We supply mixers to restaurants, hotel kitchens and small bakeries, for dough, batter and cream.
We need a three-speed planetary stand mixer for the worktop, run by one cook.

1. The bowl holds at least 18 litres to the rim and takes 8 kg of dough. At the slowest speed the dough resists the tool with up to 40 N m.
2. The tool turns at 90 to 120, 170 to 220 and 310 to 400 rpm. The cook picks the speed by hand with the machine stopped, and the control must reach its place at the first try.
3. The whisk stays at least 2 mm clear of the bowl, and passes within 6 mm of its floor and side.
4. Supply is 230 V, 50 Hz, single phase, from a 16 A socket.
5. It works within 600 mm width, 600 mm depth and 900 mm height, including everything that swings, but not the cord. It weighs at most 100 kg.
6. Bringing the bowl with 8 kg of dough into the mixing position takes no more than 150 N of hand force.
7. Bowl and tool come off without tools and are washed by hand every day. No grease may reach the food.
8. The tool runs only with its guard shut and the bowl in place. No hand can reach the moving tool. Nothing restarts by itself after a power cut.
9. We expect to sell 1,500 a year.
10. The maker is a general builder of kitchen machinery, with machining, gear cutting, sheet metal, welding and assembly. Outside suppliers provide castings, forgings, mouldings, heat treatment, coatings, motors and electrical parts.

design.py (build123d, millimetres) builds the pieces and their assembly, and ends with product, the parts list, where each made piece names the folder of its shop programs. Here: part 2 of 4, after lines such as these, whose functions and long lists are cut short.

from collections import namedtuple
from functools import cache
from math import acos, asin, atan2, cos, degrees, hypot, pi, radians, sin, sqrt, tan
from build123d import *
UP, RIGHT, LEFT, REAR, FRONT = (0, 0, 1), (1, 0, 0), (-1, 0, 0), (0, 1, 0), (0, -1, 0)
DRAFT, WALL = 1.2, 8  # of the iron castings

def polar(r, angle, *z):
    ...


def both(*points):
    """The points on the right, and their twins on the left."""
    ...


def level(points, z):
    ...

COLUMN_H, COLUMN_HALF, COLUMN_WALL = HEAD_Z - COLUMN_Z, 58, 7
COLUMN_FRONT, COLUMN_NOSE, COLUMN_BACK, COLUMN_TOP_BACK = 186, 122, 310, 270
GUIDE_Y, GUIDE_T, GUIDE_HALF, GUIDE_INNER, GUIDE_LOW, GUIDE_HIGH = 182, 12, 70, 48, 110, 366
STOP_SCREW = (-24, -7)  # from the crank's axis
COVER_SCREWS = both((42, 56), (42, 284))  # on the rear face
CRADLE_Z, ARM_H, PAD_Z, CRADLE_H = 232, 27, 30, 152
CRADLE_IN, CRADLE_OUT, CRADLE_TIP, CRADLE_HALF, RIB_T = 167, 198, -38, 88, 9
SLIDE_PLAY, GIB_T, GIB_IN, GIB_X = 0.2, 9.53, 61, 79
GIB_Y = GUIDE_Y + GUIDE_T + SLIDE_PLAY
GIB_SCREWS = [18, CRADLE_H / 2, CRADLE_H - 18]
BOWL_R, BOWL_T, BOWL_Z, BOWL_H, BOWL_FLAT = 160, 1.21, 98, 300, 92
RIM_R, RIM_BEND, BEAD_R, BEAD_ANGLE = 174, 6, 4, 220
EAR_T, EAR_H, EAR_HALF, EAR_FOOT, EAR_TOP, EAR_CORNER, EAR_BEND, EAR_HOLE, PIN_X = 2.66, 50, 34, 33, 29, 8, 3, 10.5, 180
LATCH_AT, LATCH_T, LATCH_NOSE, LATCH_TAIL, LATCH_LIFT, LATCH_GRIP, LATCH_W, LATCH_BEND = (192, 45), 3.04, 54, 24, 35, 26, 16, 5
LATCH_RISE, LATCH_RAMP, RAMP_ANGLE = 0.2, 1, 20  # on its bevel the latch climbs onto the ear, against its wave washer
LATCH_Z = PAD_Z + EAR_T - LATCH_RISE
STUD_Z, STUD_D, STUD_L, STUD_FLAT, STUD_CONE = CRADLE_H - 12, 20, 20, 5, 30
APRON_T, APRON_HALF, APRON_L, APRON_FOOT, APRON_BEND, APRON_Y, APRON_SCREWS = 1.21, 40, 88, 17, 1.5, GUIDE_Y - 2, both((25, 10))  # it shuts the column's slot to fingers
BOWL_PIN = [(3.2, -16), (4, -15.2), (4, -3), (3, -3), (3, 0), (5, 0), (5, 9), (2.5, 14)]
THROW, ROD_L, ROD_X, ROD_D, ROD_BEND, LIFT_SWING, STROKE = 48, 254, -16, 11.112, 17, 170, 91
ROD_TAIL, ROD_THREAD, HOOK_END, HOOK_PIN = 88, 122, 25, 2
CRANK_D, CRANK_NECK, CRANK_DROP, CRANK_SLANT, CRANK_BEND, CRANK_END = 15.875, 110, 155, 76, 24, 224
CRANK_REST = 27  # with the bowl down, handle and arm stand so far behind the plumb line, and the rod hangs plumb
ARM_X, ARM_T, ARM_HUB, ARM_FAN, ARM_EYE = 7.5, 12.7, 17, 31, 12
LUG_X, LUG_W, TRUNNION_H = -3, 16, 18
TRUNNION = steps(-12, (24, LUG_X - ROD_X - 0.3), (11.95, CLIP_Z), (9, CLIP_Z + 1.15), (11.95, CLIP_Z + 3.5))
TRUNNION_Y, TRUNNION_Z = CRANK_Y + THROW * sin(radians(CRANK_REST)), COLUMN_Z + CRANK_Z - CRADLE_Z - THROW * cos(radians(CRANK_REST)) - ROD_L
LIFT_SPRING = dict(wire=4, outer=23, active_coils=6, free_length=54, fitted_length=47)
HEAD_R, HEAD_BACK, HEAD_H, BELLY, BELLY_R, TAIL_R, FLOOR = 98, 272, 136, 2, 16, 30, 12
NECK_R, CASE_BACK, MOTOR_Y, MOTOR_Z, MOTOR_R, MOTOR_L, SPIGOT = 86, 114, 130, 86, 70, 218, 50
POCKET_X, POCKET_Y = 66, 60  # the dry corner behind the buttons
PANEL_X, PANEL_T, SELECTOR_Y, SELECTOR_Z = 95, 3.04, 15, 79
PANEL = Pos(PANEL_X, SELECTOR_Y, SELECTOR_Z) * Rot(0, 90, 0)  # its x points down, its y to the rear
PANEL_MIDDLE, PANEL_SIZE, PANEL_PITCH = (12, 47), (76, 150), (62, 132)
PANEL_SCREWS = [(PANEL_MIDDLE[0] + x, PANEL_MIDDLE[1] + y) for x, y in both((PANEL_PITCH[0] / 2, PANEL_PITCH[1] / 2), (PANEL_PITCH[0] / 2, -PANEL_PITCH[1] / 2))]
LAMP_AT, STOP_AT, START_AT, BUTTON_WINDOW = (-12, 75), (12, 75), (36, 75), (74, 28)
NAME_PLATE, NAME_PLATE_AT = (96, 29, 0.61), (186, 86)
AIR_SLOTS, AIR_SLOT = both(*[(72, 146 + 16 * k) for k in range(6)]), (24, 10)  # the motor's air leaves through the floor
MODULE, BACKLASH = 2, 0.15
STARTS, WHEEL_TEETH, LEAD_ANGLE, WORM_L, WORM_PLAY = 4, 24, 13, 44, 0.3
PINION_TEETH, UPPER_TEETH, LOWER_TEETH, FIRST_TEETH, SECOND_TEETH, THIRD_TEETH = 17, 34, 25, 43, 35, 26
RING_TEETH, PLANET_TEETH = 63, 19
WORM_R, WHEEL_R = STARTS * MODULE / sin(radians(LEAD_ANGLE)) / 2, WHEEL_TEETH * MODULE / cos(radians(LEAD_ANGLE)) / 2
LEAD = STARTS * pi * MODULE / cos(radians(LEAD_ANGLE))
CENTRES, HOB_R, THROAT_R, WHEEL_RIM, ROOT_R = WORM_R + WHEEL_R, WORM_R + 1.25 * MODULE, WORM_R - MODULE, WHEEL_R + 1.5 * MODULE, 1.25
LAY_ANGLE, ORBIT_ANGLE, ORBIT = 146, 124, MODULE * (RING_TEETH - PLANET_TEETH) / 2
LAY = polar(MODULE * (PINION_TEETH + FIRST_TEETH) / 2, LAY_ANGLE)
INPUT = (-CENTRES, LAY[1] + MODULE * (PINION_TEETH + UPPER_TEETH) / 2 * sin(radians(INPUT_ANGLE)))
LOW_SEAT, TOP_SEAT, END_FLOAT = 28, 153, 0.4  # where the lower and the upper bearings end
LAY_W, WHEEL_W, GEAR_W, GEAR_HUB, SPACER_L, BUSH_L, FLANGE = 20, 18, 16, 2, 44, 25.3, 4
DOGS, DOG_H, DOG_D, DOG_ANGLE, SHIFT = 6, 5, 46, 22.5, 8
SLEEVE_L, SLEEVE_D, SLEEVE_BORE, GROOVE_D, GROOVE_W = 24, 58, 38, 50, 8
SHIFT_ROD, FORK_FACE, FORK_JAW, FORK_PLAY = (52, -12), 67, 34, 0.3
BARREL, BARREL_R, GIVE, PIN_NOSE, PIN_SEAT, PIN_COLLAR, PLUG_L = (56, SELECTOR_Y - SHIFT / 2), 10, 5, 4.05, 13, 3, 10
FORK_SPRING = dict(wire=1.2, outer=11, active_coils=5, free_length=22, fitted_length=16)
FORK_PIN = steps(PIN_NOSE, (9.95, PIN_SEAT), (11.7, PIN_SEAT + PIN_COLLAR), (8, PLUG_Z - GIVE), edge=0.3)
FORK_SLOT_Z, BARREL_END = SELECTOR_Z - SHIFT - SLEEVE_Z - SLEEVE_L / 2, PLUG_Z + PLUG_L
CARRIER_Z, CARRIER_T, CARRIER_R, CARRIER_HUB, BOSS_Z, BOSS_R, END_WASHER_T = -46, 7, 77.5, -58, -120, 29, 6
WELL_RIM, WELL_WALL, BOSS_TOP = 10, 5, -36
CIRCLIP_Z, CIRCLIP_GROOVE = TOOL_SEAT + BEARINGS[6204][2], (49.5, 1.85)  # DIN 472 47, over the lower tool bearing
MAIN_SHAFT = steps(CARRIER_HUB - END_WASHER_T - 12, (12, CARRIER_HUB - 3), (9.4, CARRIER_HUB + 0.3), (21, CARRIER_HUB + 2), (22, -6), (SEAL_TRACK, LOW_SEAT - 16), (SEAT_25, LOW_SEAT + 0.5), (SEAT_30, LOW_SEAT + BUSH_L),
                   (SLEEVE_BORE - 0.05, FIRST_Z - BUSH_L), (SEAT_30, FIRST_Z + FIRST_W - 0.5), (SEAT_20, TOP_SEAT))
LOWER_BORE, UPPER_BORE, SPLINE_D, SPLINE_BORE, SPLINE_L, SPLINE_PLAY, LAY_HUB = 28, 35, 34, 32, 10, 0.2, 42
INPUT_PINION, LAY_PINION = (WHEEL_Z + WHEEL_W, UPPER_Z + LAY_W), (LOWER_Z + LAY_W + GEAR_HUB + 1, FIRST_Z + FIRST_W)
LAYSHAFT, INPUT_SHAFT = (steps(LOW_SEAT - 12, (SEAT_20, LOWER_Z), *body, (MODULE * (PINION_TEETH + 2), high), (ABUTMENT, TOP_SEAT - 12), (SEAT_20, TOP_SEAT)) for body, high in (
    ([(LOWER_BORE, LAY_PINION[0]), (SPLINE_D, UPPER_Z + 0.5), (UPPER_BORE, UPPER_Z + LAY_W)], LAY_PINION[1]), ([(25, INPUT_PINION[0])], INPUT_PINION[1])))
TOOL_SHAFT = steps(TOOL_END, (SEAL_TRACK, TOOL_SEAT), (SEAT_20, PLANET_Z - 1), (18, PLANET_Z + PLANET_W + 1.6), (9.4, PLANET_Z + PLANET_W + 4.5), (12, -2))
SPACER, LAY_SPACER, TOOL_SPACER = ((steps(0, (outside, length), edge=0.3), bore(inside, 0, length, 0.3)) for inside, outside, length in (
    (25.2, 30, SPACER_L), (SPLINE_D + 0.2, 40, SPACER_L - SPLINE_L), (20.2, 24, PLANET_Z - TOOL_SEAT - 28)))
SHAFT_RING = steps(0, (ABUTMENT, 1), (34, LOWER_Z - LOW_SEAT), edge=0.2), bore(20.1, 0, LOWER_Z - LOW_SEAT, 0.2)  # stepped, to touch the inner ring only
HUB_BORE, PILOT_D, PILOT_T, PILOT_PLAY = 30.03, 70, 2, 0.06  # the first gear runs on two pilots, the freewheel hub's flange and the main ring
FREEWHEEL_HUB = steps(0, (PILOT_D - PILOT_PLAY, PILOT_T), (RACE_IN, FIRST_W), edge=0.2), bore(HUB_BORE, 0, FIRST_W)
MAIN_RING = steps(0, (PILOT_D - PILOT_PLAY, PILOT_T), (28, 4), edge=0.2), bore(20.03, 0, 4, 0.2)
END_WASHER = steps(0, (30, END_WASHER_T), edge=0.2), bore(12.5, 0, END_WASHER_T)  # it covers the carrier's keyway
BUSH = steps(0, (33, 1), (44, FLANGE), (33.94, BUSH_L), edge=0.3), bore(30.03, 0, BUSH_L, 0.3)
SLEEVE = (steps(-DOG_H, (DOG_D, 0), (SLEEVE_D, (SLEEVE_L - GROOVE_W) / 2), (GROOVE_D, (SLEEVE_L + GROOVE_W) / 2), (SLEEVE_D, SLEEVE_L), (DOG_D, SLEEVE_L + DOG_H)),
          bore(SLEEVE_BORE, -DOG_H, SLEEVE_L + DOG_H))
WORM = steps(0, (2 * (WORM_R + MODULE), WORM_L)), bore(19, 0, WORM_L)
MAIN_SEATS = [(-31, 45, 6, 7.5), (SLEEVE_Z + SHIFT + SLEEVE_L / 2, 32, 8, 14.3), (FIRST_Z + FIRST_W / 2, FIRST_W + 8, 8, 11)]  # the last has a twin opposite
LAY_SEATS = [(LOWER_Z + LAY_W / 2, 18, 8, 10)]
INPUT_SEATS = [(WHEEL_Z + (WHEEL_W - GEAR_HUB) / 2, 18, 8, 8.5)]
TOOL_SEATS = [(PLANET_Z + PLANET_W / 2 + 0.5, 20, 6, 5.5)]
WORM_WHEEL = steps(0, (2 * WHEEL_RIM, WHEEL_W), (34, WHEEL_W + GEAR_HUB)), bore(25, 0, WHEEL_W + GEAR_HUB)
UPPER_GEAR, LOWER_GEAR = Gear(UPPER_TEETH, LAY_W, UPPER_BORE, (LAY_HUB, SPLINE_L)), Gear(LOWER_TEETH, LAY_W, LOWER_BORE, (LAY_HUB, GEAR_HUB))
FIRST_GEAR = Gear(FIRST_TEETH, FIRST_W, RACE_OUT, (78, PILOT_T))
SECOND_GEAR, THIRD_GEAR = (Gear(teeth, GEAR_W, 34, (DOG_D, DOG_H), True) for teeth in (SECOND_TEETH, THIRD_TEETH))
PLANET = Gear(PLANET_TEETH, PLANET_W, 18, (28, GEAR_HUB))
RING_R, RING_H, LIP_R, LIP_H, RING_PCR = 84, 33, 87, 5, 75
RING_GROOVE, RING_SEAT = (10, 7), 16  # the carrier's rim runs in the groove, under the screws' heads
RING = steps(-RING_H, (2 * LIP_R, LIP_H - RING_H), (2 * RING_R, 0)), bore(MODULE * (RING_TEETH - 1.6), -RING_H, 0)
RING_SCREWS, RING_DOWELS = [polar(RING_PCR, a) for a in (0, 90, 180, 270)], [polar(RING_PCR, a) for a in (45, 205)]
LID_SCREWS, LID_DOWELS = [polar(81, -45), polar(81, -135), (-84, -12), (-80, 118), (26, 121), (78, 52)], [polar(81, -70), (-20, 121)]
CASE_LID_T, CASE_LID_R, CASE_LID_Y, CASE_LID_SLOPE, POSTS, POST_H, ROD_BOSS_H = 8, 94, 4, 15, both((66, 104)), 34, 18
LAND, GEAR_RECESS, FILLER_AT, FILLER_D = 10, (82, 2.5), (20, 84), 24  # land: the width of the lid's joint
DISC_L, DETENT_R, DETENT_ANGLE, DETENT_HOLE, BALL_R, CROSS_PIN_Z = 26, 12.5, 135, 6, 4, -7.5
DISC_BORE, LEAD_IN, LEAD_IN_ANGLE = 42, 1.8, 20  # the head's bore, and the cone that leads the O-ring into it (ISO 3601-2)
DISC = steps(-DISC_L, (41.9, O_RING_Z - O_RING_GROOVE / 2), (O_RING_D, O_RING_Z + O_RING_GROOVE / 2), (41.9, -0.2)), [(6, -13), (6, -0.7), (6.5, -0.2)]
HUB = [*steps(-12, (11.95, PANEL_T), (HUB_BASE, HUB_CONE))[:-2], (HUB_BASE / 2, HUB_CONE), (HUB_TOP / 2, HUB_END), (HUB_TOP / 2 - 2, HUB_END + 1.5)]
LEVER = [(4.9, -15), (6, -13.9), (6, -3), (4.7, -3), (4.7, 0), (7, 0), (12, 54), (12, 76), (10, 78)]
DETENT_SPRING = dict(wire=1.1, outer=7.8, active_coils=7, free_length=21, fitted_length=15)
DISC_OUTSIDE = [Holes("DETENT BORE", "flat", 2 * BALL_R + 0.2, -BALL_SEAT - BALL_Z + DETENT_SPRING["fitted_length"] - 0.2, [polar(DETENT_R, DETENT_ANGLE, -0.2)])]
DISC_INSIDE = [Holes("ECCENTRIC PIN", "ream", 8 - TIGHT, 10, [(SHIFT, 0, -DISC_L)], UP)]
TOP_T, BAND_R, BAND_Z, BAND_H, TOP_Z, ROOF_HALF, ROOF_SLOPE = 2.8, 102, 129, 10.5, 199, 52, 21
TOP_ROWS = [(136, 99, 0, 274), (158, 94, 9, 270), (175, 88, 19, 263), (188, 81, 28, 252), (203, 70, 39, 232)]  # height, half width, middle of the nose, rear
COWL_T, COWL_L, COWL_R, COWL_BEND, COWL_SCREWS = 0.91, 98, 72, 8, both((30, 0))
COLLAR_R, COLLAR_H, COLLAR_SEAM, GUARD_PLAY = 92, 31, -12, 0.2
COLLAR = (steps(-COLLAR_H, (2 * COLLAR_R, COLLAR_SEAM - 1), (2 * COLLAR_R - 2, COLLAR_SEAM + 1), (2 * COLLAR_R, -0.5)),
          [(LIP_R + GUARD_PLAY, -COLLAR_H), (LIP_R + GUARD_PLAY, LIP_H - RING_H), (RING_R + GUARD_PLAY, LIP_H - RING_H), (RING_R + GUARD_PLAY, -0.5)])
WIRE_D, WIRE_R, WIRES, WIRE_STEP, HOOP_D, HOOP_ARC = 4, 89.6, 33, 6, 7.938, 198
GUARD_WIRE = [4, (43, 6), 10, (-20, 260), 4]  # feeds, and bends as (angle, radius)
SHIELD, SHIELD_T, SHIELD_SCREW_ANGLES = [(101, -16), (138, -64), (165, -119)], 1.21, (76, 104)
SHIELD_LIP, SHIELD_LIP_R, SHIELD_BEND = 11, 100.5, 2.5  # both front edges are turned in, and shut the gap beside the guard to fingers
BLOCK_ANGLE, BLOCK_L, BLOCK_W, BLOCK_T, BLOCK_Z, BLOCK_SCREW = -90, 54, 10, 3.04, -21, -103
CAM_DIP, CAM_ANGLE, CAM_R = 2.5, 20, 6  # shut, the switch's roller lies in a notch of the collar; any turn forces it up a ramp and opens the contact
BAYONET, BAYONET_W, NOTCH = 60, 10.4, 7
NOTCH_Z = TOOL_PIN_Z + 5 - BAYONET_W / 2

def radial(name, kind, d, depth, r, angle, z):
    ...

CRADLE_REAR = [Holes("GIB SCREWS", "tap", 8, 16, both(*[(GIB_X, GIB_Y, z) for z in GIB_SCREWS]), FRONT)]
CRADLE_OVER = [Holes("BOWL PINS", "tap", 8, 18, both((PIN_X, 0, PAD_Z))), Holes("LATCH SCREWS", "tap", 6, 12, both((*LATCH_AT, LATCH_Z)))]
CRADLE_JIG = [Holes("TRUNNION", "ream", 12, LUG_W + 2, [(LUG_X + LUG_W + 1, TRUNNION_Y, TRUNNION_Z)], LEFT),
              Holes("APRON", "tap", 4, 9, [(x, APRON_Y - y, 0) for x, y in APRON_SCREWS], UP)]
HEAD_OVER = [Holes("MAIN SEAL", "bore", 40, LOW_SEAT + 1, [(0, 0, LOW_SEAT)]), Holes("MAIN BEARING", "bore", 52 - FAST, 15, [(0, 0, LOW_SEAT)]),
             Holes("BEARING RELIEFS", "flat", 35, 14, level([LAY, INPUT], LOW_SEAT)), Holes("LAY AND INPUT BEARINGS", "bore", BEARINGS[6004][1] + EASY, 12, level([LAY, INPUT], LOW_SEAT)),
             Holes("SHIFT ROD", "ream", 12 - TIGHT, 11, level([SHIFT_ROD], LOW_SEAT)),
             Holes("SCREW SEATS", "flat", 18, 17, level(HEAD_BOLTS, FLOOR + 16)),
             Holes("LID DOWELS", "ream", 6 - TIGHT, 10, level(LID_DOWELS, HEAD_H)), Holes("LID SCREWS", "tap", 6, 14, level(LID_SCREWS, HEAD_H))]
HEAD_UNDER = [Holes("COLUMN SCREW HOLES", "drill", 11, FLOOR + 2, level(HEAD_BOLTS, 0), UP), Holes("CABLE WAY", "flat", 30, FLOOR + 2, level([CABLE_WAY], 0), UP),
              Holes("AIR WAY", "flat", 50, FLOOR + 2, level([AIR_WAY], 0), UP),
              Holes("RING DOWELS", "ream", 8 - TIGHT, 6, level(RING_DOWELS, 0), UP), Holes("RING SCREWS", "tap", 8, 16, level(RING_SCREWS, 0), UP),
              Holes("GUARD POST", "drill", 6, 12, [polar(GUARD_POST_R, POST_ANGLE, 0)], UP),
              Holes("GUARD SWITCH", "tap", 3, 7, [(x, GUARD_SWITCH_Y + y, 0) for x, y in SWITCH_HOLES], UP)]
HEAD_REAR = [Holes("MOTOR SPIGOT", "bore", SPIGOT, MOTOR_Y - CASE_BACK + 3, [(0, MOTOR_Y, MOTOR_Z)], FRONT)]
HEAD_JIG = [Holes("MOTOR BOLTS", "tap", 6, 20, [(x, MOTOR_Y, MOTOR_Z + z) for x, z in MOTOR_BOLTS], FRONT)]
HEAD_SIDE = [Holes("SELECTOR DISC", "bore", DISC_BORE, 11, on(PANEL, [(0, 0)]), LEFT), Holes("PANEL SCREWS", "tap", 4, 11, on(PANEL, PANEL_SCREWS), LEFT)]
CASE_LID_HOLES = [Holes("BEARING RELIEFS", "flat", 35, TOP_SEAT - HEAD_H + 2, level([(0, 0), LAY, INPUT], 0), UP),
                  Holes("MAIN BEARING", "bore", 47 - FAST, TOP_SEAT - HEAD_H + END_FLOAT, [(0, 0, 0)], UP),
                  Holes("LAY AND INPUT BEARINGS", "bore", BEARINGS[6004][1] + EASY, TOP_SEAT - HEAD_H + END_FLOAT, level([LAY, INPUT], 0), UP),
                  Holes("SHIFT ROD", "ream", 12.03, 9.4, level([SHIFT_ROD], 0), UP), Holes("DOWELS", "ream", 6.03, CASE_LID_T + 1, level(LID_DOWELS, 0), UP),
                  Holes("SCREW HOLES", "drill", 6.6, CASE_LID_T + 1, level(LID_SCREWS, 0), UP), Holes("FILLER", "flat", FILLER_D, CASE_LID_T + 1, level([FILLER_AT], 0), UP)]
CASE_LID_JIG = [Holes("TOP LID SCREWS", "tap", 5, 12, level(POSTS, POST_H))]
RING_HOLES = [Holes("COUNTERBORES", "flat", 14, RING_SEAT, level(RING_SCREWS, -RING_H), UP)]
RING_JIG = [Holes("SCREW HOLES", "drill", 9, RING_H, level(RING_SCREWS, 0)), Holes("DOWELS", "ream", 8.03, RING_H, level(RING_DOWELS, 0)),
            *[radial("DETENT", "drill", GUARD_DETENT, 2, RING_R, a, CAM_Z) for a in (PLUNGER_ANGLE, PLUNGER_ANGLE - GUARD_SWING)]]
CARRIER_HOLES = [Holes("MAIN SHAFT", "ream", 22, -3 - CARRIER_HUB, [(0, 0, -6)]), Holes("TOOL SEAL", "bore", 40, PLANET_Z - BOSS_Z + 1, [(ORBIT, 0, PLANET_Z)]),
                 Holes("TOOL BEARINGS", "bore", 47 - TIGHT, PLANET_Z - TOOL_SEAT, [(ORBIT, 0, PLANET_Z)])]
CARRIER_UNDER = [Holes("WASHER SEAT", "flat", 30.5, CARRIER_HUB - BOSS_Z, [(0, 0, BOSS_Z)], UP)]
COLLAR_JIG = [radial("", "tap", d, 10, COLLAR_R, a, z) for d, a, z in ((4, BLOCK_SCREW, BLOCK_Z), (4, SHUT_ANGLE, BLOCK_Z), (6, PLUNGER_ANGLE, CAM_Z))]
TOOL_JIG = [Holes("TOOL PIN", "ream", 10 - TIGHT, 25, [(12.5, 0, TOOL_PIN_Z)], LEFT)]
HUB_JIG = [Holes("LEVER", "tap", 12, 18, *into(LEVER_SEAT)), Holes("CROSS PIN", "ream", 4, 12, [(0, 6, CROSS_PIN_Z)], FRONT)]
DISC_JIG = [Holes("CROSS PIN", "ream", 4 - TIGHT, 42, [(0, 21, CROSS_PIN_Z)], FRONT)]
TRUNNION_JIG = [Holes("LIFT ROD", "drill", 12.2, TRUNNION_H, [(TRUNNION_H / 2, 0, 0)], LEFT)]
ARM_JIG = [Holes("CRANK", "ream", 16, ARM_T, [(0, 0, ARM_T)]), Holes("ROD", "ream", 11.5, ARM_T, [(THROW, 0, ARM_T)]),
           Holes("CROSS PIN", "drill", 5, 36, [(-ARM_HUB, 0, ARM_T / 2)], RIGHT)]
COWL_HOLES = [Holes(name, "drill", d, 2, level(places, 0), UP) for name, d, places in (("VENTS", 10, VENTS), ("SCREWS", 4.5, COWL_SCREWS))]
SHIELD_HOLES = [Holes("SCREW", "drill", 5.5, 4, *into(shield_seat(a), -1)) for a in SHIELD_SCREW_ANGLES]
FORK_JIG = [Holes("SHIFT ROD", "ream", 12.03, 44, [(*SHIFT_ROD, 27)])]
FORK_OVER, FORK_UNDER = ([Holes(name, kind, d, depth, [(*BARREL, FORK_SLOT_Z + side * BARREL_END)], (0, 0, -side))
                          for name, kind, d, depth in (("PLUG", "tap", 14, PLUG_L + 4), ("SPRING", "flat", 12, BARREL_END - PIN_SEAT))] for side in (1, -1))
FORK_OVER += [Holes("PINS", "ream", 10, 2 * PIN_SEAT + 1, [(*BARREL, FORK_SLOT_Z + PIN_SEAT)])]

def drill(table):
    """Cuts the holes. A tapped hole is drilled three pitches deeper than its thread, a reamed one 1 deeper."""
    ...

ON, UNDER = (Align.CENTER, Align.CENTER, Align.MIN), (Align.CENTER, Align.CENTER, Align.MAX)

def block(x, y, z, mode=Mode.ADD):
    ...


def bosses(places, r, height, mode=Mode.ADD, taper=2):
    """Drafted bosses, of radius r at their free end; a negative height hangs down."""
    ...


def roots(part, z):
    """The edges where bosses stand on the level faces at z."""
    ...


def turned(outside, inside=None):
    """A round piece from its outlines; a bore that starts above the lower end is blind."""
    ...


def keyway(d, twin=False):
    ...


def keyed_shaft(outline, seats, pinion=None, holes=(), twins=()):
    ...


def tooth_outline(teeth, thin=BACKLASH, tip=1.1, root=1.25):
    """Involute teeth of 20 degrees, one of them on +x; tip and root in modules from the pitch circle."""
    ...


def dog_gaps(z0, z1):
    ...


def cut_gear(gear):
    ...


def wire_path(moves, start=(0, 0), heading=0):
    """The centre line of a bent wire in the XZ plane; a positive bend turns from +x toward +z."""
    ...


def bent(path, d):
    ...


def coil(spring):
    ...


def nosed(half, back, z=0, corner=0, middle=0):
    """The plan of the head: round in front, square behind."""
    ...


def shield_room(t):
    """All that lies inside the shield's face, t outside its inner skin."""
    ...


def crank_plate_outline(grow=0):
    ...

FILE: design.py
@cache
def cradle_casting(stock=0):
    """Flat below, drafted upward; the slideway is cast full and milled."""
    with BuildPart() as cradle:
        with BuildSketch() as arms:
            Circle(CRADLE_OUT)
            Circle(CRADLE_IN, mode=Mode.SUBTRACT)
            with Locations((0, CRADLE_TIP)):
                Rectangle(500, GUIDE_Y - 4 - CRADLE_TIP, align=(Align.CENTER, Align.MIN), mode=Mode.INTERSECT)
            fillet(arms.vertices().group_by(Axis.Y)[0], 12)
        extrude(amount=ARM_H, taper=DRAFT)
        with BuildSketch():
            with Locations(*both((PIN_X + 1.5, 0))):
                RectangleRounded(23, 2 * EAR_HALF - 14, 6)
        extrude(amount=PAD_Z + stock, taper=DRAFT)
        bosses(both((*LATCH_AT, 0)), 10, LATCH_Z + stock)
        with BuildSketch():
            with Locations((0, CRADLE_IN - 24)):
                RectangleRounded(2 * CRADLE_HALF, GUIDE_Y - CRADLE_IN + 23, 4, align=(Align.CENTER, Align.MIN))
            Circle(CRADLE_IN - 4, mode=Mode.SUBTRACT)
            with Locations(*both((GUIDE_HALF, CRADLE_IN - 4))):
                RectangleRounded(2 * (CRADLE_HALF - GUIDE_HALF) + 8, GIB_Y - CRADLE_IN + 9, 4, align=(Align.CENTER, Align.MIN))
        extrude(amount=CRADLE_H + stock, taper=DRAFT)
        with BuildSketch():
            with Locations((LUG_X + LUG_W / 2, (CRADLE_IN + TRUNNION_Y + 16) / 2)):
                RectangleRounded(LUG_W, TRUNNION_Y + 10 - CRADLE_IN, 3)
        extrude(amount=PAD_Z, taper=DRAFT)
        add(cradle_ribs())
        fillet([e for e in cradle.edges().filter_by(GeomType.CIRCLE).filter_by_position(Axis.Z, ARM_H - 0.1, ARM_H + 0.1) if CRADLE_IN + RIB_T < e.radius < CRADLE_OUT - 8], 3)
    return cradle.part


def cradle_ribs():
    with BuildPart() as ribs:
        rise = (CRADLE_H - 6) * tan(radians(DRAFT))
        add(turned([(CRADLE_IN + RIB_T + 2 * rise, 1), (CRADLE_IN + RIB_T + rise, CRADLE_H - 6)], [(CRADLE_IN + 1, 1), (CRADLE_IN + 1 + rise, CRADLE_H - 6)]))
        with BuildSketch(Plane.YZ):
            with BuildLine():
                ThreePointArc((80, ARM_H - 1), (138, 62), (CRADLE_IN + 2, CRADLE_H - 8))
                Polyline((CRADLE_IN + 2, CRADLE_H - 8), (GUIDE_Y - 6, CRADLE_H - 8), (GUIDE_Y - 6, ARM_H - 1), (80, ARM_H - 1))
            make_face()
        extrude(amount=CRADLE_OUT, both=True, mode=Mode.INTERSECT)
    return ribs.part


def make_cradle():
    with BuildPart() as cradle:
        add(cradle_casting())
        for side in (1, -1):
            block(sorted((side * 32, side * 100)), (GIB_Y, 210), (0, CRADLE_H), Mode.SUBTRACT)
            block(sorted((side * 32, side * (GUIDE_HALF + SLIDE_PLAY))), (GUIDE_Y, 210), (0, CRADLE_H), Mode.SUBTRACT)
        with BuildSketch(Plane.XZ.offset(-GUIDE_Y)):  # the notch for the bowl's stud
            with Locations((0, STUD_Z + 10)):
                SlotCenterToCenter(20, STUD_D + 1, rotation=90)
        extrude(amount=25, mode=Mode.SUBTRACT)
        drill(CRADLE_REAR + CRADLE_OVER + CRADLE_JIG)
    return cradle.part


def make_gib():
    with BuildPart() as gib:
        with BuildSketch():
            with Locations(((GIB_IN + CRADLE_HALF + 4) / 2 - GIB_X, 0)):
                RectangleRounded(CRADLE_HALF + 4 - GIB_IN, CRADLE_H, 2)
            with Locations(*[(0, z - CRADLE_H / 2) for z in GIB_SCREWS]):
                Circle(4.5, mode=Mode.SUBTRACT)
        extrude(amount=GIB_T)
    return gib.part


def make_apron():
    with BuildPart() as apron:
        with BuildSketch(Plane.XZ):
            with BuildLine():
                FilletPolyline((APRON_FOOT, APRON_T / 2), (APRON_T / 2, APRON_T / 2), (APRON_T / 2, APRON_L), radius=APRON_BEND + APRON_T / 2)
            trace(line_width=APRON_T)
        extrude(amount=APRON_HALF, both=True)
        fillet([e for e in apron.edges() if abs(e.length - APRON_T) < 0.01 and (e.center().X > APRON_FOOT - 1 or e.center().Z > APRON_L - 1)], 5)
        with Locations(*[(y, x) for x, y in APRON_SCREWS]):
            Cylinder(2.25, 5, mode=Mode.SUBTRACT)
    return apron.part


def make_bowl_pin():
    with BuildPart() as pin:
        add(turned(BOWL_PIN))
    return pin.part


def make_latch():
    with BuildPart() as latch:
        with BuildSketch(Plane.XZ):
            with BuildLine():
                FilletPolyline((-LATCH_NOSE, LATCH_T / 2), (LATCH_TAIL, LATCH_T / 2), Vector(LATCH_TAIL, LATCH_T / 2) + polar(LATCH_GRIP, LATCH_LIFT), radius=LATCH_BEND + LATCH_T / 2)
            trace(line_width=LATCH_T)
        extrude(amount=LATCH_W / 2, both=True)
        fillet([e for e in latch.edges() if abs(e.length - LATCH_T) < 0.01 and abs(e.center().X) > LATCH_TAIL + 10], LATCH_W / 2 - 1)
        Hole(4.1)
        with BuildSketch(Plane.YZ.offset(-LATCH_W / 2)):
            for side in (1, -1):
                Polygon(*[(side * (LATCH_W / 2 - y), z) for y, z in ((0, 0), (LATCH_RAMP / tan(radians(RAMP_ANGLE)), 0), (0, LATCH_RAMP))][::-side], align=None)
        extrude(amount=LATCH_NOSE, dir=LEFT, mode=Mode.SUBTRACT)
    return latch.part


def bowl_line(t=0, rolled=True):
    """The bowl's section, t outside its inner skin. Until its bead is rolled, the rim is a flat flange."""
    r, bend = BOWL_R - BOWL_T, RIM_BEND + BOWL_T
    middle = BOWL_T + sqrt(r ** 2 - BOWL_FLAT ** 2)
    flat, top = sqrt((r + t) ** 2 - (middle - BOWL_T + t) ** 2), BOWL_H - bend
    bead = Vector(RIM_R - BEAD_R, BOWL_H - BEAD_R)
    rim = (Edge.make_three_point_arc(*[bead + polar(BEAD_R - t, 90 - BEAD_ANGLE * f) for f in (0, 0.5, 1)]) if rolled
           else Edge.make_line((bead.X, BOWL_H - t), (bead.X + radians(BEAD_ANGLE) * (BEAD_R - BOWL_T / 2), BOWL_H - t)))
    return Wire([Edge.make_line((0, BOWL_T - t), (flat, BOWL_T - t)),
                 Edge.make_three_point_arc((flat, BOWL_T - t), Vector(0, middle) + polar(r + t, -45), (r + t, middle)), Edge.make_line((r + t, middle), (r + t, top)),
                 Edge.make_three_point_arc(*[Vector(r + bend, top) + polar(bend - t, a) for a in (180, 135, 90)]), Edge.make_line((r + bend, BOWL_H - t), (bead.X, BOWL_H - t)), rim])


def make_bowl(rolled=True):
    with BuildPart() as bowl:
        with BuildSketch(Plane.XZ):
            with BuildLine():
                inner, outer = bowl_line(0, rolled), bowl_line(BOWL_T, rolled)
                add([inner, outer])
                Line(inner @ 0, outer @ 0), Line(inner @ 1, outer @ 1)
            make_face()
        revolve(axis=Axis.Z)
    return bowl.part


def make_ear():
    with BuildPart() as ear:
        with BuildSketch(Plane.XZ):
            with BuildLine():
                FilletPolyline((EAR_FOOT, EAR_T / 2), (EAR_T / 2, EAR_T / 2), (EAR_T / 2, EAR_H - EAR_T / 2), (EAR_TOP, EAR_H - EAR_T / 2), radius=EAR_BEND + EAR_T / 2)
            trace(line_width=EAR_T)
        extrude(amount=EAR_HALF, both=True)
        fillet([e for e in ear.edges().filter_by(Axis.Z) if e.center().X > EAR_TOP - 1], EAR_CORNER)
        with Locations((PIN_X - BOWL_R, 0, 0)):
            Cylinder(EAR_HOLE / 2, 10, mode=Mode.SUBTRACT)
    return ear.part


STUD = [(STUD_D / 2 - 1, 0), (STUD_D / 2, 1), (STUD_D / 2, STUD_L - (STUD_D - STUD_FLAT) / 2 * tan(radians(STUD_CONE))), (STUD_FLAT / 2, STUD_L)]  # its cone is the cam of the bowl switch


def make_bowl_stud():
    return turned(STUD)


# ---- Bowl lift
def crank_moves():
    lost = CRANK_BEND * tan(radians(CRANK_SLANT / 2))
    return [CRANK_NECK - ARM_X - lost, (-CRANK_SLANT, CRANK_BEND), CRANK_DROP / sin(radians(CRANK_SLANT)) - 2 * lost, (CRANK_SLANT, CRANK_BEND),
            CRANK_END - CRANK_NECK - CRANK_DROP / tan(radians(CRANK_SLANT)) - lost]


def make_crank():
    with BuildPart() as crank:
        add(bent(wire_path(crank_moves()), CRANK_D))
        chamfer(crank.faces().filter_by(Axis.X).edges(), 1)
        with Locations((ARM_T / 2, 0, 0)):
            Hole(2.5)
    return crank.part


def arm_outline():
    """The arm lies along +x. The two ends of its fan meet the stop screw, at the bottom and just past the top."""
    stop = degrees(atan2(STOP_SCREW[0], -STOP_SCREW[1])) - CRANK_REST
    with BuildSketch() as outline:
        Circle(ARM_FAN)
        Polygon((0, 0), *[polar(50, stop - LIFT_SWING * k / 4) for k in range(5)], align=None, mode=Mode.SUBTRACT)
        for angle in (stop, stop - LIFT_SWING):
            with Locations(Rot(0, 0, angle)):
                Rectangle(50, 8, align=(Align.MIN, Align.CENTER), mode=Mode.SUBTRACT)
        Circle(ARM_HUB)
        SlotCenterPoint((THROW / 2, 0), (THROW, 0), 2 * ARM_EYE)
        fillet([v for v in outline.vertices() if hypot(v.X, v.Y) < ARM_FAN + 1], 2)
    return outline.face()


def make_crank_arm():
    with BuildPart() as arm:
        extrude(arm_outline(), amount=ARM_T, dir=UP)
        drill(ARM_JIG)
    return arm.part


ROD_MOVES = [HOOK_END - ROD_X - ROD_BEND, (90, ROD_BEND), ROD_L + ROD_TAIL - ROD_BEND]
SPLIT_PIN_X = ARM_X + ARM_T + 0.5 + HOOK_PIN / 2

def make_lift_rod():
    with BuildPart() as rod:
        add(bent(wire_path(ROD_MOVES, (HOOK_END, 0), 180), ROD_D))
        with Locations((ROD_X, 0, -ROD_L - ROD_TAIL)):
            Cylinder(6, ROD_THREAD, align=ON)
        with Locations((SPLIT_PIN_X, 0, 0)):
            Cylinder(HOOK_PIN / 2, 14, mode=Mode.SUBTRACT)
    return rod.part


def make_trunnion():
    with BuildPart() as trunnion:
        add(turned(TRUNNION))
        block((-TRUNNION_H / 2, TRUNNION_H / 2), (-20, 20), (-20, 40), Mode.INTERSECT)
        drill(TRUNNION_JIG)
    return trunnion.part


def make_lift_spring():
    return coil(LIFT_SPRING)


def make_crank_plate():
    with BuildPart() as plate:
        with BuildSketch():
            add(crank_plate_outline())
            Circle(8.2, mode=Mode.SUBTRACT)
            with Locations(STOP_SCREW):
                Circle(4.3, mode=Mode.SUBTRACT)
        extrude(amount=PANEL_T)
    return plate.part


COVER_T, COVER_SIZE, COVER_MIDDLE = 1.52, (98, 276), 157
CONTACTOR_SIZE, CONTACTOR_FOOT, CONTACTOR_AT, BREAKER_AT, GLAND_AT, EARTH_AT = (52, 58, 46), 4, (0, 128), (0, 245), (-16, 200), (-16, 70)
CONTACTOR_SCREWS = [(CONTACTOR_AT[0] + x, CONTACTOR_AT[1] + y) for x, y in ((17.5, 25), (-17.5, -25))]


def make_electrical_cover():
    with BuildPart() as cover:
        with BuildSketch():
            with Locations((0, COVER_MIDDLE)):
                RectangleRounded(*COVER_SIZE, 6)
            for places, d in ((COVER_SCREWS, 4.5), (CONTACTOR_SCREWS, 5.4), ([BREAKER_AT], 12.2), ([GLAND_AT], 16.2), ([EARTH_AT], 5.3)):
                with Locations(*places):
                    Circle(d / 2, mode=Mode.SUBTRACT)
        extrude(amount=COVER_T)
    return cover.part


# ---- Head
def head_body(inset=0, above=0):
    """The head's outer skin, or with an inset the room inside it."""
    grow, bottom = above * tan(radians(DRAFT)) - inset, FLOOR if inset else BELLY
    with BuildPart() as body:
        extrude(nosed(HEAD_R + grow, HEAD_BACK + grow, HEAD_H + above), amount=HEAD_H + above - bottom, dir=(0, 0, -1), taper=DRAFT)
        fillet(body.edges().filter_by(Axis.X).group_by(Axis.Z)[0].sort_by(Axis.Y)[-1], TAIL_R - inset)
        fillet([e for e in body.edges() if e.bounding_box().min.Z < HEAD_H - 1 and (e.center().Y > 1 and e.bounding_box().size.X < 5 or e.center().Y < -1)], BELLY_R - inset)
    return body.part


@cache
def head_skin(stock=0):
    with BuildPart() as skin:
        add(head_body(0, stock))
        with BuildSketch(Plane.XY.offset(-stock)):
            Circle(NECK_R - 3)
            with Locations((0, COLUMN_TOP_BACK / 2 - 1)):
                RectangleRounded(2 * COLUMN_HALF - 2, COLUMN_TOP_BACK - 3, 8)
        extrude(amount=TAIL_R + stock, taper=-DRAFT)
    return skin.part


def bearing_pad(main_r):
    """One pad for the bearings of the three shafts."""
    with BuildSketch() as pad:
        Circle(main_r)
        with Locations(LAY, INPUT):
            Circle(27)
        for a, b in (((0, 0), LAY), ((0, 0), INPUT), (LAY, INPUT)):
            SlotArc(Edge.make_line(a, b), 40)
    return pad.face()


def case_walls(stock, top):
    """The wall that carries the motor, the ledge for the lid, and the bosses of the gear case."""
    with BuildPart() as walls:
        with BuildSketch(Plane.XY.offset(FLOOR - 2)):
            Polygon((-HEAD_R + 5, CASE_BACK), (POCKET_X - WALL, CASE_BACK), (POCKET_X - WALL, POCKET_Y - WALL), (HEAD_R - 5, POCKET_Y - WALL), (HEAD_R - 5, POCKET_Y),
                    (POCKET_X, POCKET_Y), (POCKET_X, MOTOR_Y - 2), (-HEAD_R + 5, MOTOR_Y - 2), align=None)
            with Locations(*LID_SCREWS[3:]):
                Circle(8)
            for place in (*LID_SCREWS[:3], LID_DOWELS[0]):
                SlotCenterPoint(Vector(place) * 1.05, place, 16)
        extrude(amount=top - FLOOR + 2)
        with BuildSketch(Plane.XY.offset(HEAD_H - WALL)):
            add(nosed(HEAD_R - 5, CASE_BACK + 2))
            add(nosed(CASE_LID_R - LAND, HEAD_BACK, middle=CASE_LID_Y), mode=Mode.SUBTRACT)
            with Locations(LAY):  # the upper lay gear goes in here
                Circle(MODULE * (UPPER_TEETH + 2) / 2 + 2.5, mode=Mode.SUBTRACT)
        extrude(amount=top - HEAD_H + WALL)
        with BuildSketch(Plane.XY.offset(FLOOR - 1)):  # over the ring gear's screws, so that their holes stay blind
            for place, toward in zip(RING_SCREWS, (1.2, 0, 1.2, 1.2)):
                SlotArc(Edge.make_line(place, Vector(place) * toward if toward else INPUT), 18)
        extrude(amount=LOW_SEAT - FLOOR - 1)
        with Locations(Pos(0, CASE_BACK + 2, MOTOR_Z) * Rot(-90, 0, 0)):
            Cylinder(MOTOR_R - 2, MOTOR_Y + stock - CASE_BACK - 2, align=ON)
        extrude(Pos(0, 0, FLOOR - 1) * bearing_pad(34), amount=LOW_SEAT - FLOOR - 1, dir=UP, taper=2)
        bosses(level([SHIFT_ROD], FLOOR - 1), 12, LOW_SEAT - FLOOR - 1)
        block((-200, 200), (-200, 200), (top, 200), Mode.SUBTRACT)
    return walls.part


@cache
def head_core(stock=0, past=10):
    with BuildPart() as core:
        add(head_body(WALL, stock + past))
        add(case_walls(stock, HEAD_H + stock), mode=Mode.SUBTRACT)
        fillet(roots(core, FLOOR), 3)
        with BuildSketch(Plane.XZ.offset(-HEAD_BACK - past)):
            with Locations((0, MOTOR_Z)):
                Circle(COWL_R + 2)
                Rectangle(2 * COWL_R + 4, HEAD_H + stock + past - MOTOR_Z, align=(Align.CENTER, Align.MIN))
        extrude(amount=TAIL_R + past + 5)
    return core.part


def make_head():
    with BuildPart() as head:
        add(head_skin())
        add(head_core(), mode=Mode.SUBTRACT)
        with BuildSketch(Plane(PANEL)):
            with Locations(PANEL_MIDDLE):
                RectangleRounded(PANEL_SIZE[0] + 1, PANEL_SIZE[1] + 1, 5)
        extrude(amount=5, mode=Mode.SUBTRACT)
        with BuildSketch(Plane(PANEL)):
            with Locations(STOP_AT):
                RectangleRounded(*BUTTON_WINDOW, 8)
        extrude(amount=-11, mode=Mode.SUBTRACT)
        with BuildSketch():
            with Locations(*AIR_SLOTS):
                SlotOverall(*AIR_SLOT)
        extrude(amount=FLOOR + 4, mode=Mode.SUBTRACT)
        drill(HEAD_OVER + HEAD_UNDER + HEAD_REAR + HEAD_SIDE + HEAD_JIG)
        with Locations(PANEL):
            Cone(DISC_BORE / 2, DISC_BORE / 2 + LEAD_IN * tan(radians(LEAD_IN_ANGLE)), LEAD_IN, align=UNDER, mode=Mode.SUBTRACT)
    return head.part


@cache
def case_lid_casting(stock=0):
    with BuildPart() as lid:
        grow = stock * tan(radians(CASE_LID_SLOPE))
        extrude(nosed(CASE_LID_R + grow, MOTOR_Y - 1 + grow, -stock, 6 + grow, CASE_LID_Y), amount=CASE_LID_T + stock, dir=UP, taper=CASE_LID_SLOPE)
        extrude(Pos(0, 0, 1) * bearing_pad(31), amount=TOP_SEAT - HEAD_H + 7, dir=UP, taper=2)
        bosses(level([SHIFT_ROD], 1), 11, ROD_BOSS_H - 1), bosses(level(POSTS, 1), 7, POST_H - 1)
        fillet(roots(lid, CASE_LID_T), 3)
    return lid.part


def make_bearing_lid():
    with BuildPart() as lid:
        add(case_lid_casting())
        Cylinder(GEAR_RECESS[0] / 2, GEAR_RECESS[1], align=ON, mode=Mode.SUBTRACT)
        drill(CASE_LID_HOLES + CASE_LID_JIG)
    return lid.part


@cache
def top_body(t=0):
    """The top lid's outer skin, or with t the room under it."""
    with BuildPart() as body:
        loft([nosed(half - t * 1.15 ** k, back - t * 1.15 ** k, z, 16 - t, middle) for k, (z, half, middle, back) in enumerate(TOP_ROWS)])
        with BuildSketch(Plane.XZ):
            eaves, drop = ROOF_HALF - t * tan(radians(ROOF_SLOPE / 2)), 80 * tan(radians(ROOF_SLOPE))
            Polygon((-eaves - 80, 0), (eaves + 80, 0), (eaves + 80, TOP_Z - t - drop), (eaves, TOP_Z - t), (-eaves, TOP_Z - t), (-eaves - 80, TOP_Z - t - drop), align=None)
        extrude(amount=300, both=True, mode=Mode.INTERSECT)
        extrude(nosed(BAND_R + 0.5 - t, HEAD_BACK + BAND_R - HEAD_R + 1 - t, BAND_Z, 18 - t), amount=BAND_H - t, dir=UP, taper=1.5)
    return body.part


def top_bosses(r, z):
    with BuildPart() as wells:
        bosses(level(POSTS, TOP_Z + 1), r, z - TOP_Z - 1, taper=1)
    return wells.part


def make_top_lid():
    with BuildPart() as lid:
        add(top_body())
        add(top_body(TOP_T) - top_bosses(7.5, HEAD_H + POST_H), mode=Mode.SUBTRACT)
        add(top_bosses(5.2, HEAD_H + POST_H + TOP_T), mode=Mode.SUBTRACT)
        with Locations(*level(POSTS, HEAD_H + POST_H)):
            Cylinder(2.75, 10, mode=Mode.SUBTRACT)
        add(cowl_notch(), mode=Mode.SUBTRACT)
    return lid.part


def cowl_notch():
    return Solid.make_cylinder(COWL_R + 2, 90, Plane((0, HEAD_BACK - 30, MOTOR_Z), z_dir=REAR))


def make_motor_cover():
    with BuildPart() as cover:
        Cylinder(COWL_R + COWL_T, COWL_L, align=ON)
        fillet(cover.edges().sort_by(Axis.Z)[0], COWL_BEND + COWL_T)
        offset(amount=-COWL_T, openings=cover.faces().sort_by(Axis.Z)[-1])
        drill(COWL_HOLES)
    return cover.part


def make_name_plate():
    with BuildPart() as plate:
        with BuildSketch():
            RectangleRounded(*NAME_PLATE[:2], 1.5)
        extrude(amount=NAME_PLATE[2])
    return plate.part


# ---- Gearbox
def worm_groove():
    """Half widths of the worm's groove, in its axial section: (r, half width) at the root and above the tip."""
    half = lambda r: LEAD / STARTS / 4 + WORM_PLAY / 2 + (r - WORM_R) * tan(radians(20))
    return [(r, half(r)) for r in (WORM_R - 1.25 * MODULE, WORM_R + 1.2 * MODULE)]


def make_worm():
    (root, narrow), (tip, wide) = worm_groove()
    section = Face(Wire.make_polygon([(root, 0, -narrow), (tip, 0, -wide), (tip, 0, wide), (root, 0, narrow)]))
    turn = Solid.sweep(section, Edge.make_helix(LEAD, LEAD, WORM_R), is_frenet=True)
    with BuildPart() as worm:
        add(turned(*WORM))
        for k in range(-STARTS - 1, 2 * STARTS):
            add(Pos(0, 0, WORM_L / 2 + (k - STARTS + 1) * LEAD / STARTS) * turn, mode=Mode.SUBTRACT)
        keyway(19)
    return worm.part


def wheel_flank(r, z, side):
    """The angle of a tooth's flank at this radius, z from the wheel's middle: what a hob of the worm's shape leaves as it rolls through."""
    reach, angles = acos(min((CENTRES - sqrt(HOB_R ** 2 - z ** 2)) / r, 1)), []
    for turn in (reach * k / 40 for k in range(-40, 41)):
        across = CENTRES - r * cos(turn)
        groove = LEAD / STARTS / 4 - BACKLASH / 2 + (hypot(across, z) - WORM_R) * tan(radians(20))
        angles.append(turn + (side * groove + LEAD * atan2(z, across) / 2 / pi - r * sin(turn)) / WHEEL_R)
    return degrees(min(angles) if side > 0 else max(angles))


def gap_outline(z):
    """The outline of one gap between the worm wheel's teeth, z from its middle. Its root is round."""
    root, pitch, height = CENTRES - sqrt(HOB_R ** 2 - z ** 2), 360 / WHEEL_TEETH, WHEEL_W / 2 + z
    middle = (wheel_flank(root, z, 1) + wheel_flank(root, z, -1) + pitch) / 2
    half = lambda r, side: max(side * (middle - wheel_flank(r, z, side)) + pitch * (side < 0), degrees(ROOT_R / r))
    near, far = ([polar(r, middle - side * half(r, side), height) for r in (root + MODULE * f for f in (0.5, 1, 1.5, 2, 2.6))] for side in (1, -1))
    return Wire([Edge.make_spline(near), Edge.make_line(near[-1], far[-1]), Edge.make_spline(far[::-1]), Edge.make_three_point_arc(far[0], polar(root, middle, height), near[0])])


def wheel_gap():
    return Solid.make_loft([gap_outline((WHEEL_W / 2 + 0.5) * k / 3) for k in range(-3, 4)])


def make_worm_wheel():
    """Throated: its teeth wrap round the worm, and touch it along lines."""
    with BuildPart() as wheel:
        add(turned(*WORM_WHEEL))
        with Locations((0, 0, WHEEL_W / 2)):
            Torus(CENTRES, THROAT_R, mode=Mode.SUBTRACT)
        with PolarLocations(0, WHEEL_TEETH):
            add(wheel_gap(), mode=Mode.SUBTRACT)
        keyway(25)
    return wheel.part


def make_input_shaft():
    return keyed_shaft(INPUT_SHAFT, INPUT_SEATS, INPUT_PINION)


def make_layshaft():
    return keyed_shaft(LAYSHAFT, LAY_SEATS, LAY_PINION)


def make_main_shaft():
    return keyed_shaft(MAIN_SHAFT, MAIN_SEATS, twins=MAIN_SEATS[2:])


def make_tool_shaft():
    return keyed_shaft(TOOL_SHAFT, TOOL_SEATS, holes=TOOL_JIG)


def spline_outline():
    """The lay pinion's shortened teeth, with play at their flanks and tips."""
    return tooth_outline(PINION_TEETH, thin=BACKLASH - SPLINE_PLAY, tip=0.15)


def make_upper_lay_gear():
    with BuildPart() as gear:
        add(cut_gear(UPPER_GEAR))
        extrude(spline_outline(), amount=LAY_W + SPLINE_L, dir=UP, mode=Mode.SUBTRACT)
    return gear.part


def make_lower_lay_gear():
    return cut_gear(LOWER_GEAR)


def make_first_gear():
    return cut_gear(FIRST_GEAR)


def make_second_gear():
    return cut_gear(SECOND_GEAR)


def make_third_gear():
    return cut_gear(THIRD_GEAR)


def make_planet_pinion():
    return cut_gear(PLANET)


def make_spacer():
    return turned(*SPACER)


def make_lay_spacer():
    return turned(*LAY_SPACER)


def make_tool_spacer():
    return turned(*TOOL_SPACER)


def make_shaft_ring():
    return turned(*SHAFT_RING)

def make_freewheel_hub():
    with BuildPart() as hub:
        add(turned(*FREEWHEEL_HUB))
        keyway(HUB_BORE, twin=True)
    return hub.part


def make_main_ring():
    return turned(*MAIN_RING)


def make_end_washer():
    return turned(*END_WASHER)


def make_gear_bush():
    return turned(*BUSH)


def make_dog_sleeve():
    with BuildPart() as sleeve:
        add(turned(*SLEEVE))
        dog_gaps(-DOG_H, 0)
        dog_gaps(SLEEVE_L, SLEEVE_L + DOG_H)
        keyway(SLEEVE_BORE)
    return sleeve.part


def ring_outline():
    return tooth_outline(RING_TEETH, thin=-BACKLASH, tip=1.25, root=0.9)


def make_ring_gear():
    with BuildPart() as gear:
        add(turned(*RING))
        extrude(ring_outline(), amount=RING_H, dir=(0, 0, -1), mode=Mode.SUBTRACT)
        add(Pos(0, 0, -RING_H) * ring(2 * RING_PCR - RING_GROOVE[0], 2 * RING_PCR + RING_GROOVE[0], RING_GROOVE[1]), mode=Mode.SUBTRACT)
        drill(RING_HOLES + RING_JIG)
    return gear.part


@cache
def carrier_casting(stock=0):
    """Its rim rises into the ring gear, and makes a well that keeps the grease out of the bowl"""
    well = CARRIER_Z + CARRIER_T
    with BuildPart() as carrier:
        bosses([(0, 0, well)], CARRIER_R, -CARRIER_T)
        bosses([(0, 0, well)], 19, stock - 6 - well)
        bosses([(ORBIT, 0, well)], BOSS_R + 1, BOSS_TOP - well)
        bosses([(0, 0, CARRIER_Z)], 31, CARRIER_HUB - CARRIER_Z - 2)
        bosses([(ORBIT, 0, CARRIER_Z)], BOSS_R, BOSS_Z - CARRIER_Z, taper=DRAFT)
        fillet(roots(carrier, CARRIER_Z), 3)
        fillet(roots(carrier, well), 2)
        add(turned([(CARRIER_R + CARRIER_T * tan(radians(2)), well), (CARRIER_R, well + WELL_RIM)], [(CARRIER_R - WELL_WALL - 0.4, well), (CARRIER_R - WELL_WALL, well + WELL_RIM)]))
    return carrier.part


def make_carrier():
    with BuildPart() as carrier:
        add(carrier_casting())
        drill(CARRIER_HOLES + CARRIER_UNDER)
        with Locations((ORBIT, 0, CIRCLIP_Z)):
            Cylinder(CIRCLIP_GROOVE[0] / 2, CIRCLIP_GROOVE[1], align=ON, mode=Mode.SUBTRACT)
        keyway(22)
    return carrier.part


# ---- Speed selector
@cache
def fork_casting():
    """About the sleeve's axis, level with its groove."""
    with BuildPart() as fork:
        with BuildSketch():
            Polygon((-6, -FORK_JAW), (20, -FORK_JAW), (SHIFT_ROD[0], SHIFT_ROD[1] - 9), (SHIFT_ROD[0] + 2, SELECTOR_Y + 7), (20, FORK_JAW), (-6, FORK_JAW), align=None)
            Circle(GROOVE_D / 2 + 0.6, mode=Mode.SUBTRACT)
            Rectangle(20, GROOVE_D + 1.2, align=(Align.MAX, Align.CENTER), mode=Mode.SUBTRACT)
        extrude(amount=GROOVE_W / 2 - FORK_PLAY, both=True)
        with Locations((*SHIFT_ROD, FORK_SLOT_Z)):
            Cylinder(10, 42)
        with Locations((*BARREL, FORK_SLOT_Z)):
            Cylinder(BARREL_R, 2 * BARREL_END)
        block((BARREL[0] - BARREL_R - 0.5, FORK_FACE), (SHIFT_ROD[1] + 4, SELECTOR_Y + 9), (FORK_SLOT_Z - PIN_SEAT - 2, FORK_SLOT_Z + PIN_SEAT + 2))
    return fork.part


def fork_slot():
    """The floor of the window for the eccentric pin. Its rear wall stops the lever both ways."""
    with BuildSketch(Plane.YZ.offset(BARREL[0] - 4)) as slot:
        with Locations((SELECTOR_Y + PIN_NOSE, FORK_SLOT_Z)):
            RectangleRounded(SHIFT + 2 * PIN_NOSE + 1, 2 * (PIN_NOSE + GIVE), 3.5, align=(Align.MAX, Align.CENTER))
    return slot.sketch.face()


def make_fork():
    with BuildPart() as fork:
        add(fork_casting())
        extrude(fork_slot(), amount=2 * BARREL_R, dir=RIGHT, mode=Mode.SUBTRACT)
        drill(FORK_OVER + FORK_UNDER + FORK_JIG)
    return fork.part


def make_fork_pin():
    return turned(FORK_PIN)


def make_fork_spring():
    return coil(FORK_SPRING)


def make_selector_disc():
    with BuildPart() as disc:
        add(turned(*DISC))
        drill(DISC_OUTSIDE + DISC_INSIDE + DISC_JIG)
    return disc.part


def make_selector_hub():
    with BuildPart() as hub:
        add(turned(HUB))
        drill(HUB_JIG)
    return hub.part


def make_speed_lever():
    return turned(LEVER)


def make_detent_spring():
    return coil(DETENT_SPRING)


def make_control_plate():
    with BuildPart() as plate:
        with BuildSketch():
            with Locations(PANEL_MIDDLE):
                RectangleRounded(*PANEL_SIZE, 4.5)
            for places, d in (([(0, 0)], 12.2), (PANEL_SCREWS, 4.5), ([polar(DETENT_R, DETENT_ANGLE - 90 * k) for k in range(3)], DETENT_HOLE), ([LAMP_AT], 12.2), ([STOP_AT, START_AT], 16.2)):
                with Locations(*places):
                    Circle(d / 2, mode=Mode.SUBTRACT)
        extrude(amount=PANEL_T)
    return plate.part


# ---- Guard
GUARD_PATH = wire_path(GUARD_WIRE, (WIRE_R, -COLLAR_H), -90)
HOOP_AT = GUARD_PATH @ 1 + (GUARD_PATH % 1) * (HOOP_D / 2 - 0.02)


def guard_cam():
    """The collar's outline at the switch: two ramps, rounded at their root and where they run out."""
    with BuildSketch() as cam:
        Circle(COLLAR_R)
        with Locations((0, COLLAR_R - CAM_DIP + CAM_R - CAM_R / cos(radians(CAM_ANGLE)))):
            Polygon((0, 0), polar(20, CAM_ANGLE), polar(20, 180 - CAM_ANGLE), align=None, mode=Mode.SUBTRACT)
        fillet(cam.vertices().filter_by_position(Axis.Y, RING_R, COLLAR_R), CAM_R)
    return cam.face()


def make_guard_collar():
    with BuildPart() as collar:
        add(turned(*COLLAR))
        with BuildSketch(Plane.XY.offset(COLLAR_SEAM)):
            Circle(COLLAR_R + 1)
            add(guard_cam(), mode=Mode.SUBTRACT)
        extrude(amount=-COLLAR_SEAM, mode=Mode.SUBTRACT)
        drill(COLLAR_JIG)
    return collar.part


def make_guard_wire():
    return bent(GUARD_PATH, WIRE_D)


def make_guard_hoop():
    with BuildPart() as hoop:
        with BuildSketch(Plane.XZ):
            with Locations((HOOP_AT.X, 0)):
                Circle(HOOP_D / 2)
        revolve(axis=Axis.Z, revolution_arc=HOOP_ARC)
        chamfer(hoop.faces().filter_by(GeomType.PLANE).edges(), 1)
    return hoop.part


def make_stop_block():
    with BuildPart() as stop:
        half = degrees((BLOCK_L - BLOCK_W) / (2 * COLLAR_R + BLOCK_T))
        with BuildSketch():
            Polygon((0, 0), *[polar(2 * COLLAR_R, side * half) for side in (-1, 1)], align=None)
        extrude(amount=BLOCK_W / 2, both=True)
        with Locations(*[Rot(0, 0, side * half) * Pos(COLLAR_R, 0, 0) * Rot(0, 90, 0) for side in (-1, 1)]):
            Cylinder(BLOCK_W / 2, 20)
        add(Pos(0, 0, -BLOCK_W) * ring(2 * COLLAR_R, 2 * (COLLAR_R + BLOCK_T), 2 * BLOCK_W), mode=Mode.INTERSECT)
        drill([radial("", "drill", 4.5, 6, COLLAR_R + BLOCK_T + 1, BLOCK_SCREW - BLOCK_ANGLE, 0)])
    return stop.part


def shield_half(t):
    """The rear half of the shield's room, rounded where the lips turn in."""
    with BuildPart() as half:
        add(shield_room(t), rotation=(0, 0, -90))
        block((-200, 200), (SHIELD_T - t, 200), (-200, 0), Mode.INTERSECT)
        fillet(half.faces().sort_by(Axis.Y)[0].edges().filter_by(Axis.X, reverse=True), SHIELD_BEND + t)
    return half.part


def shield_mouth():
    """The opening between the lips, through which the guard turns."""
    with BuildPart() as mouth:
        add(shield_room(-SHIELD_LIP))
        Cylinder(SHIELD_LIP_R, 200, align=UNDER)
        block((-200, 200), (-200, 2 * SHIELD_BEND), (-200, 0), Mode.INTERSECT)
    return mouth.part


def make_shield():
    with BuildPart() as shield:
        add(shield_half(SHIELD_T) - shield_half(0))
        block((-200, 200), (-200, 200), (SHIELD[2][1], SHIELD[0][1]), Mode.INTERSECT)
        add(shield_mouth(), mode=Mode.SUBTRACT)
        drill(SHIELD_HOLES)
    return shield.part


# ---- Whisk
def bayonet_way():
    """The way round, and the notch at its end: the whisk hangs there, and is driven and braked."""
    with BuildSketch(Plane.YZ.offset(5)) as way:
        with Locations((15, NOTCH_Z - NOTCH)):
            SlotCenterToCenter(30, BAYONET_W)
        with Locations((0, NOTCH_Z - NOTCH / 2)):
            SlotCenterToCenter(NOTCH, BAYONET_W, rotation=90)
    return way.sketch.face()
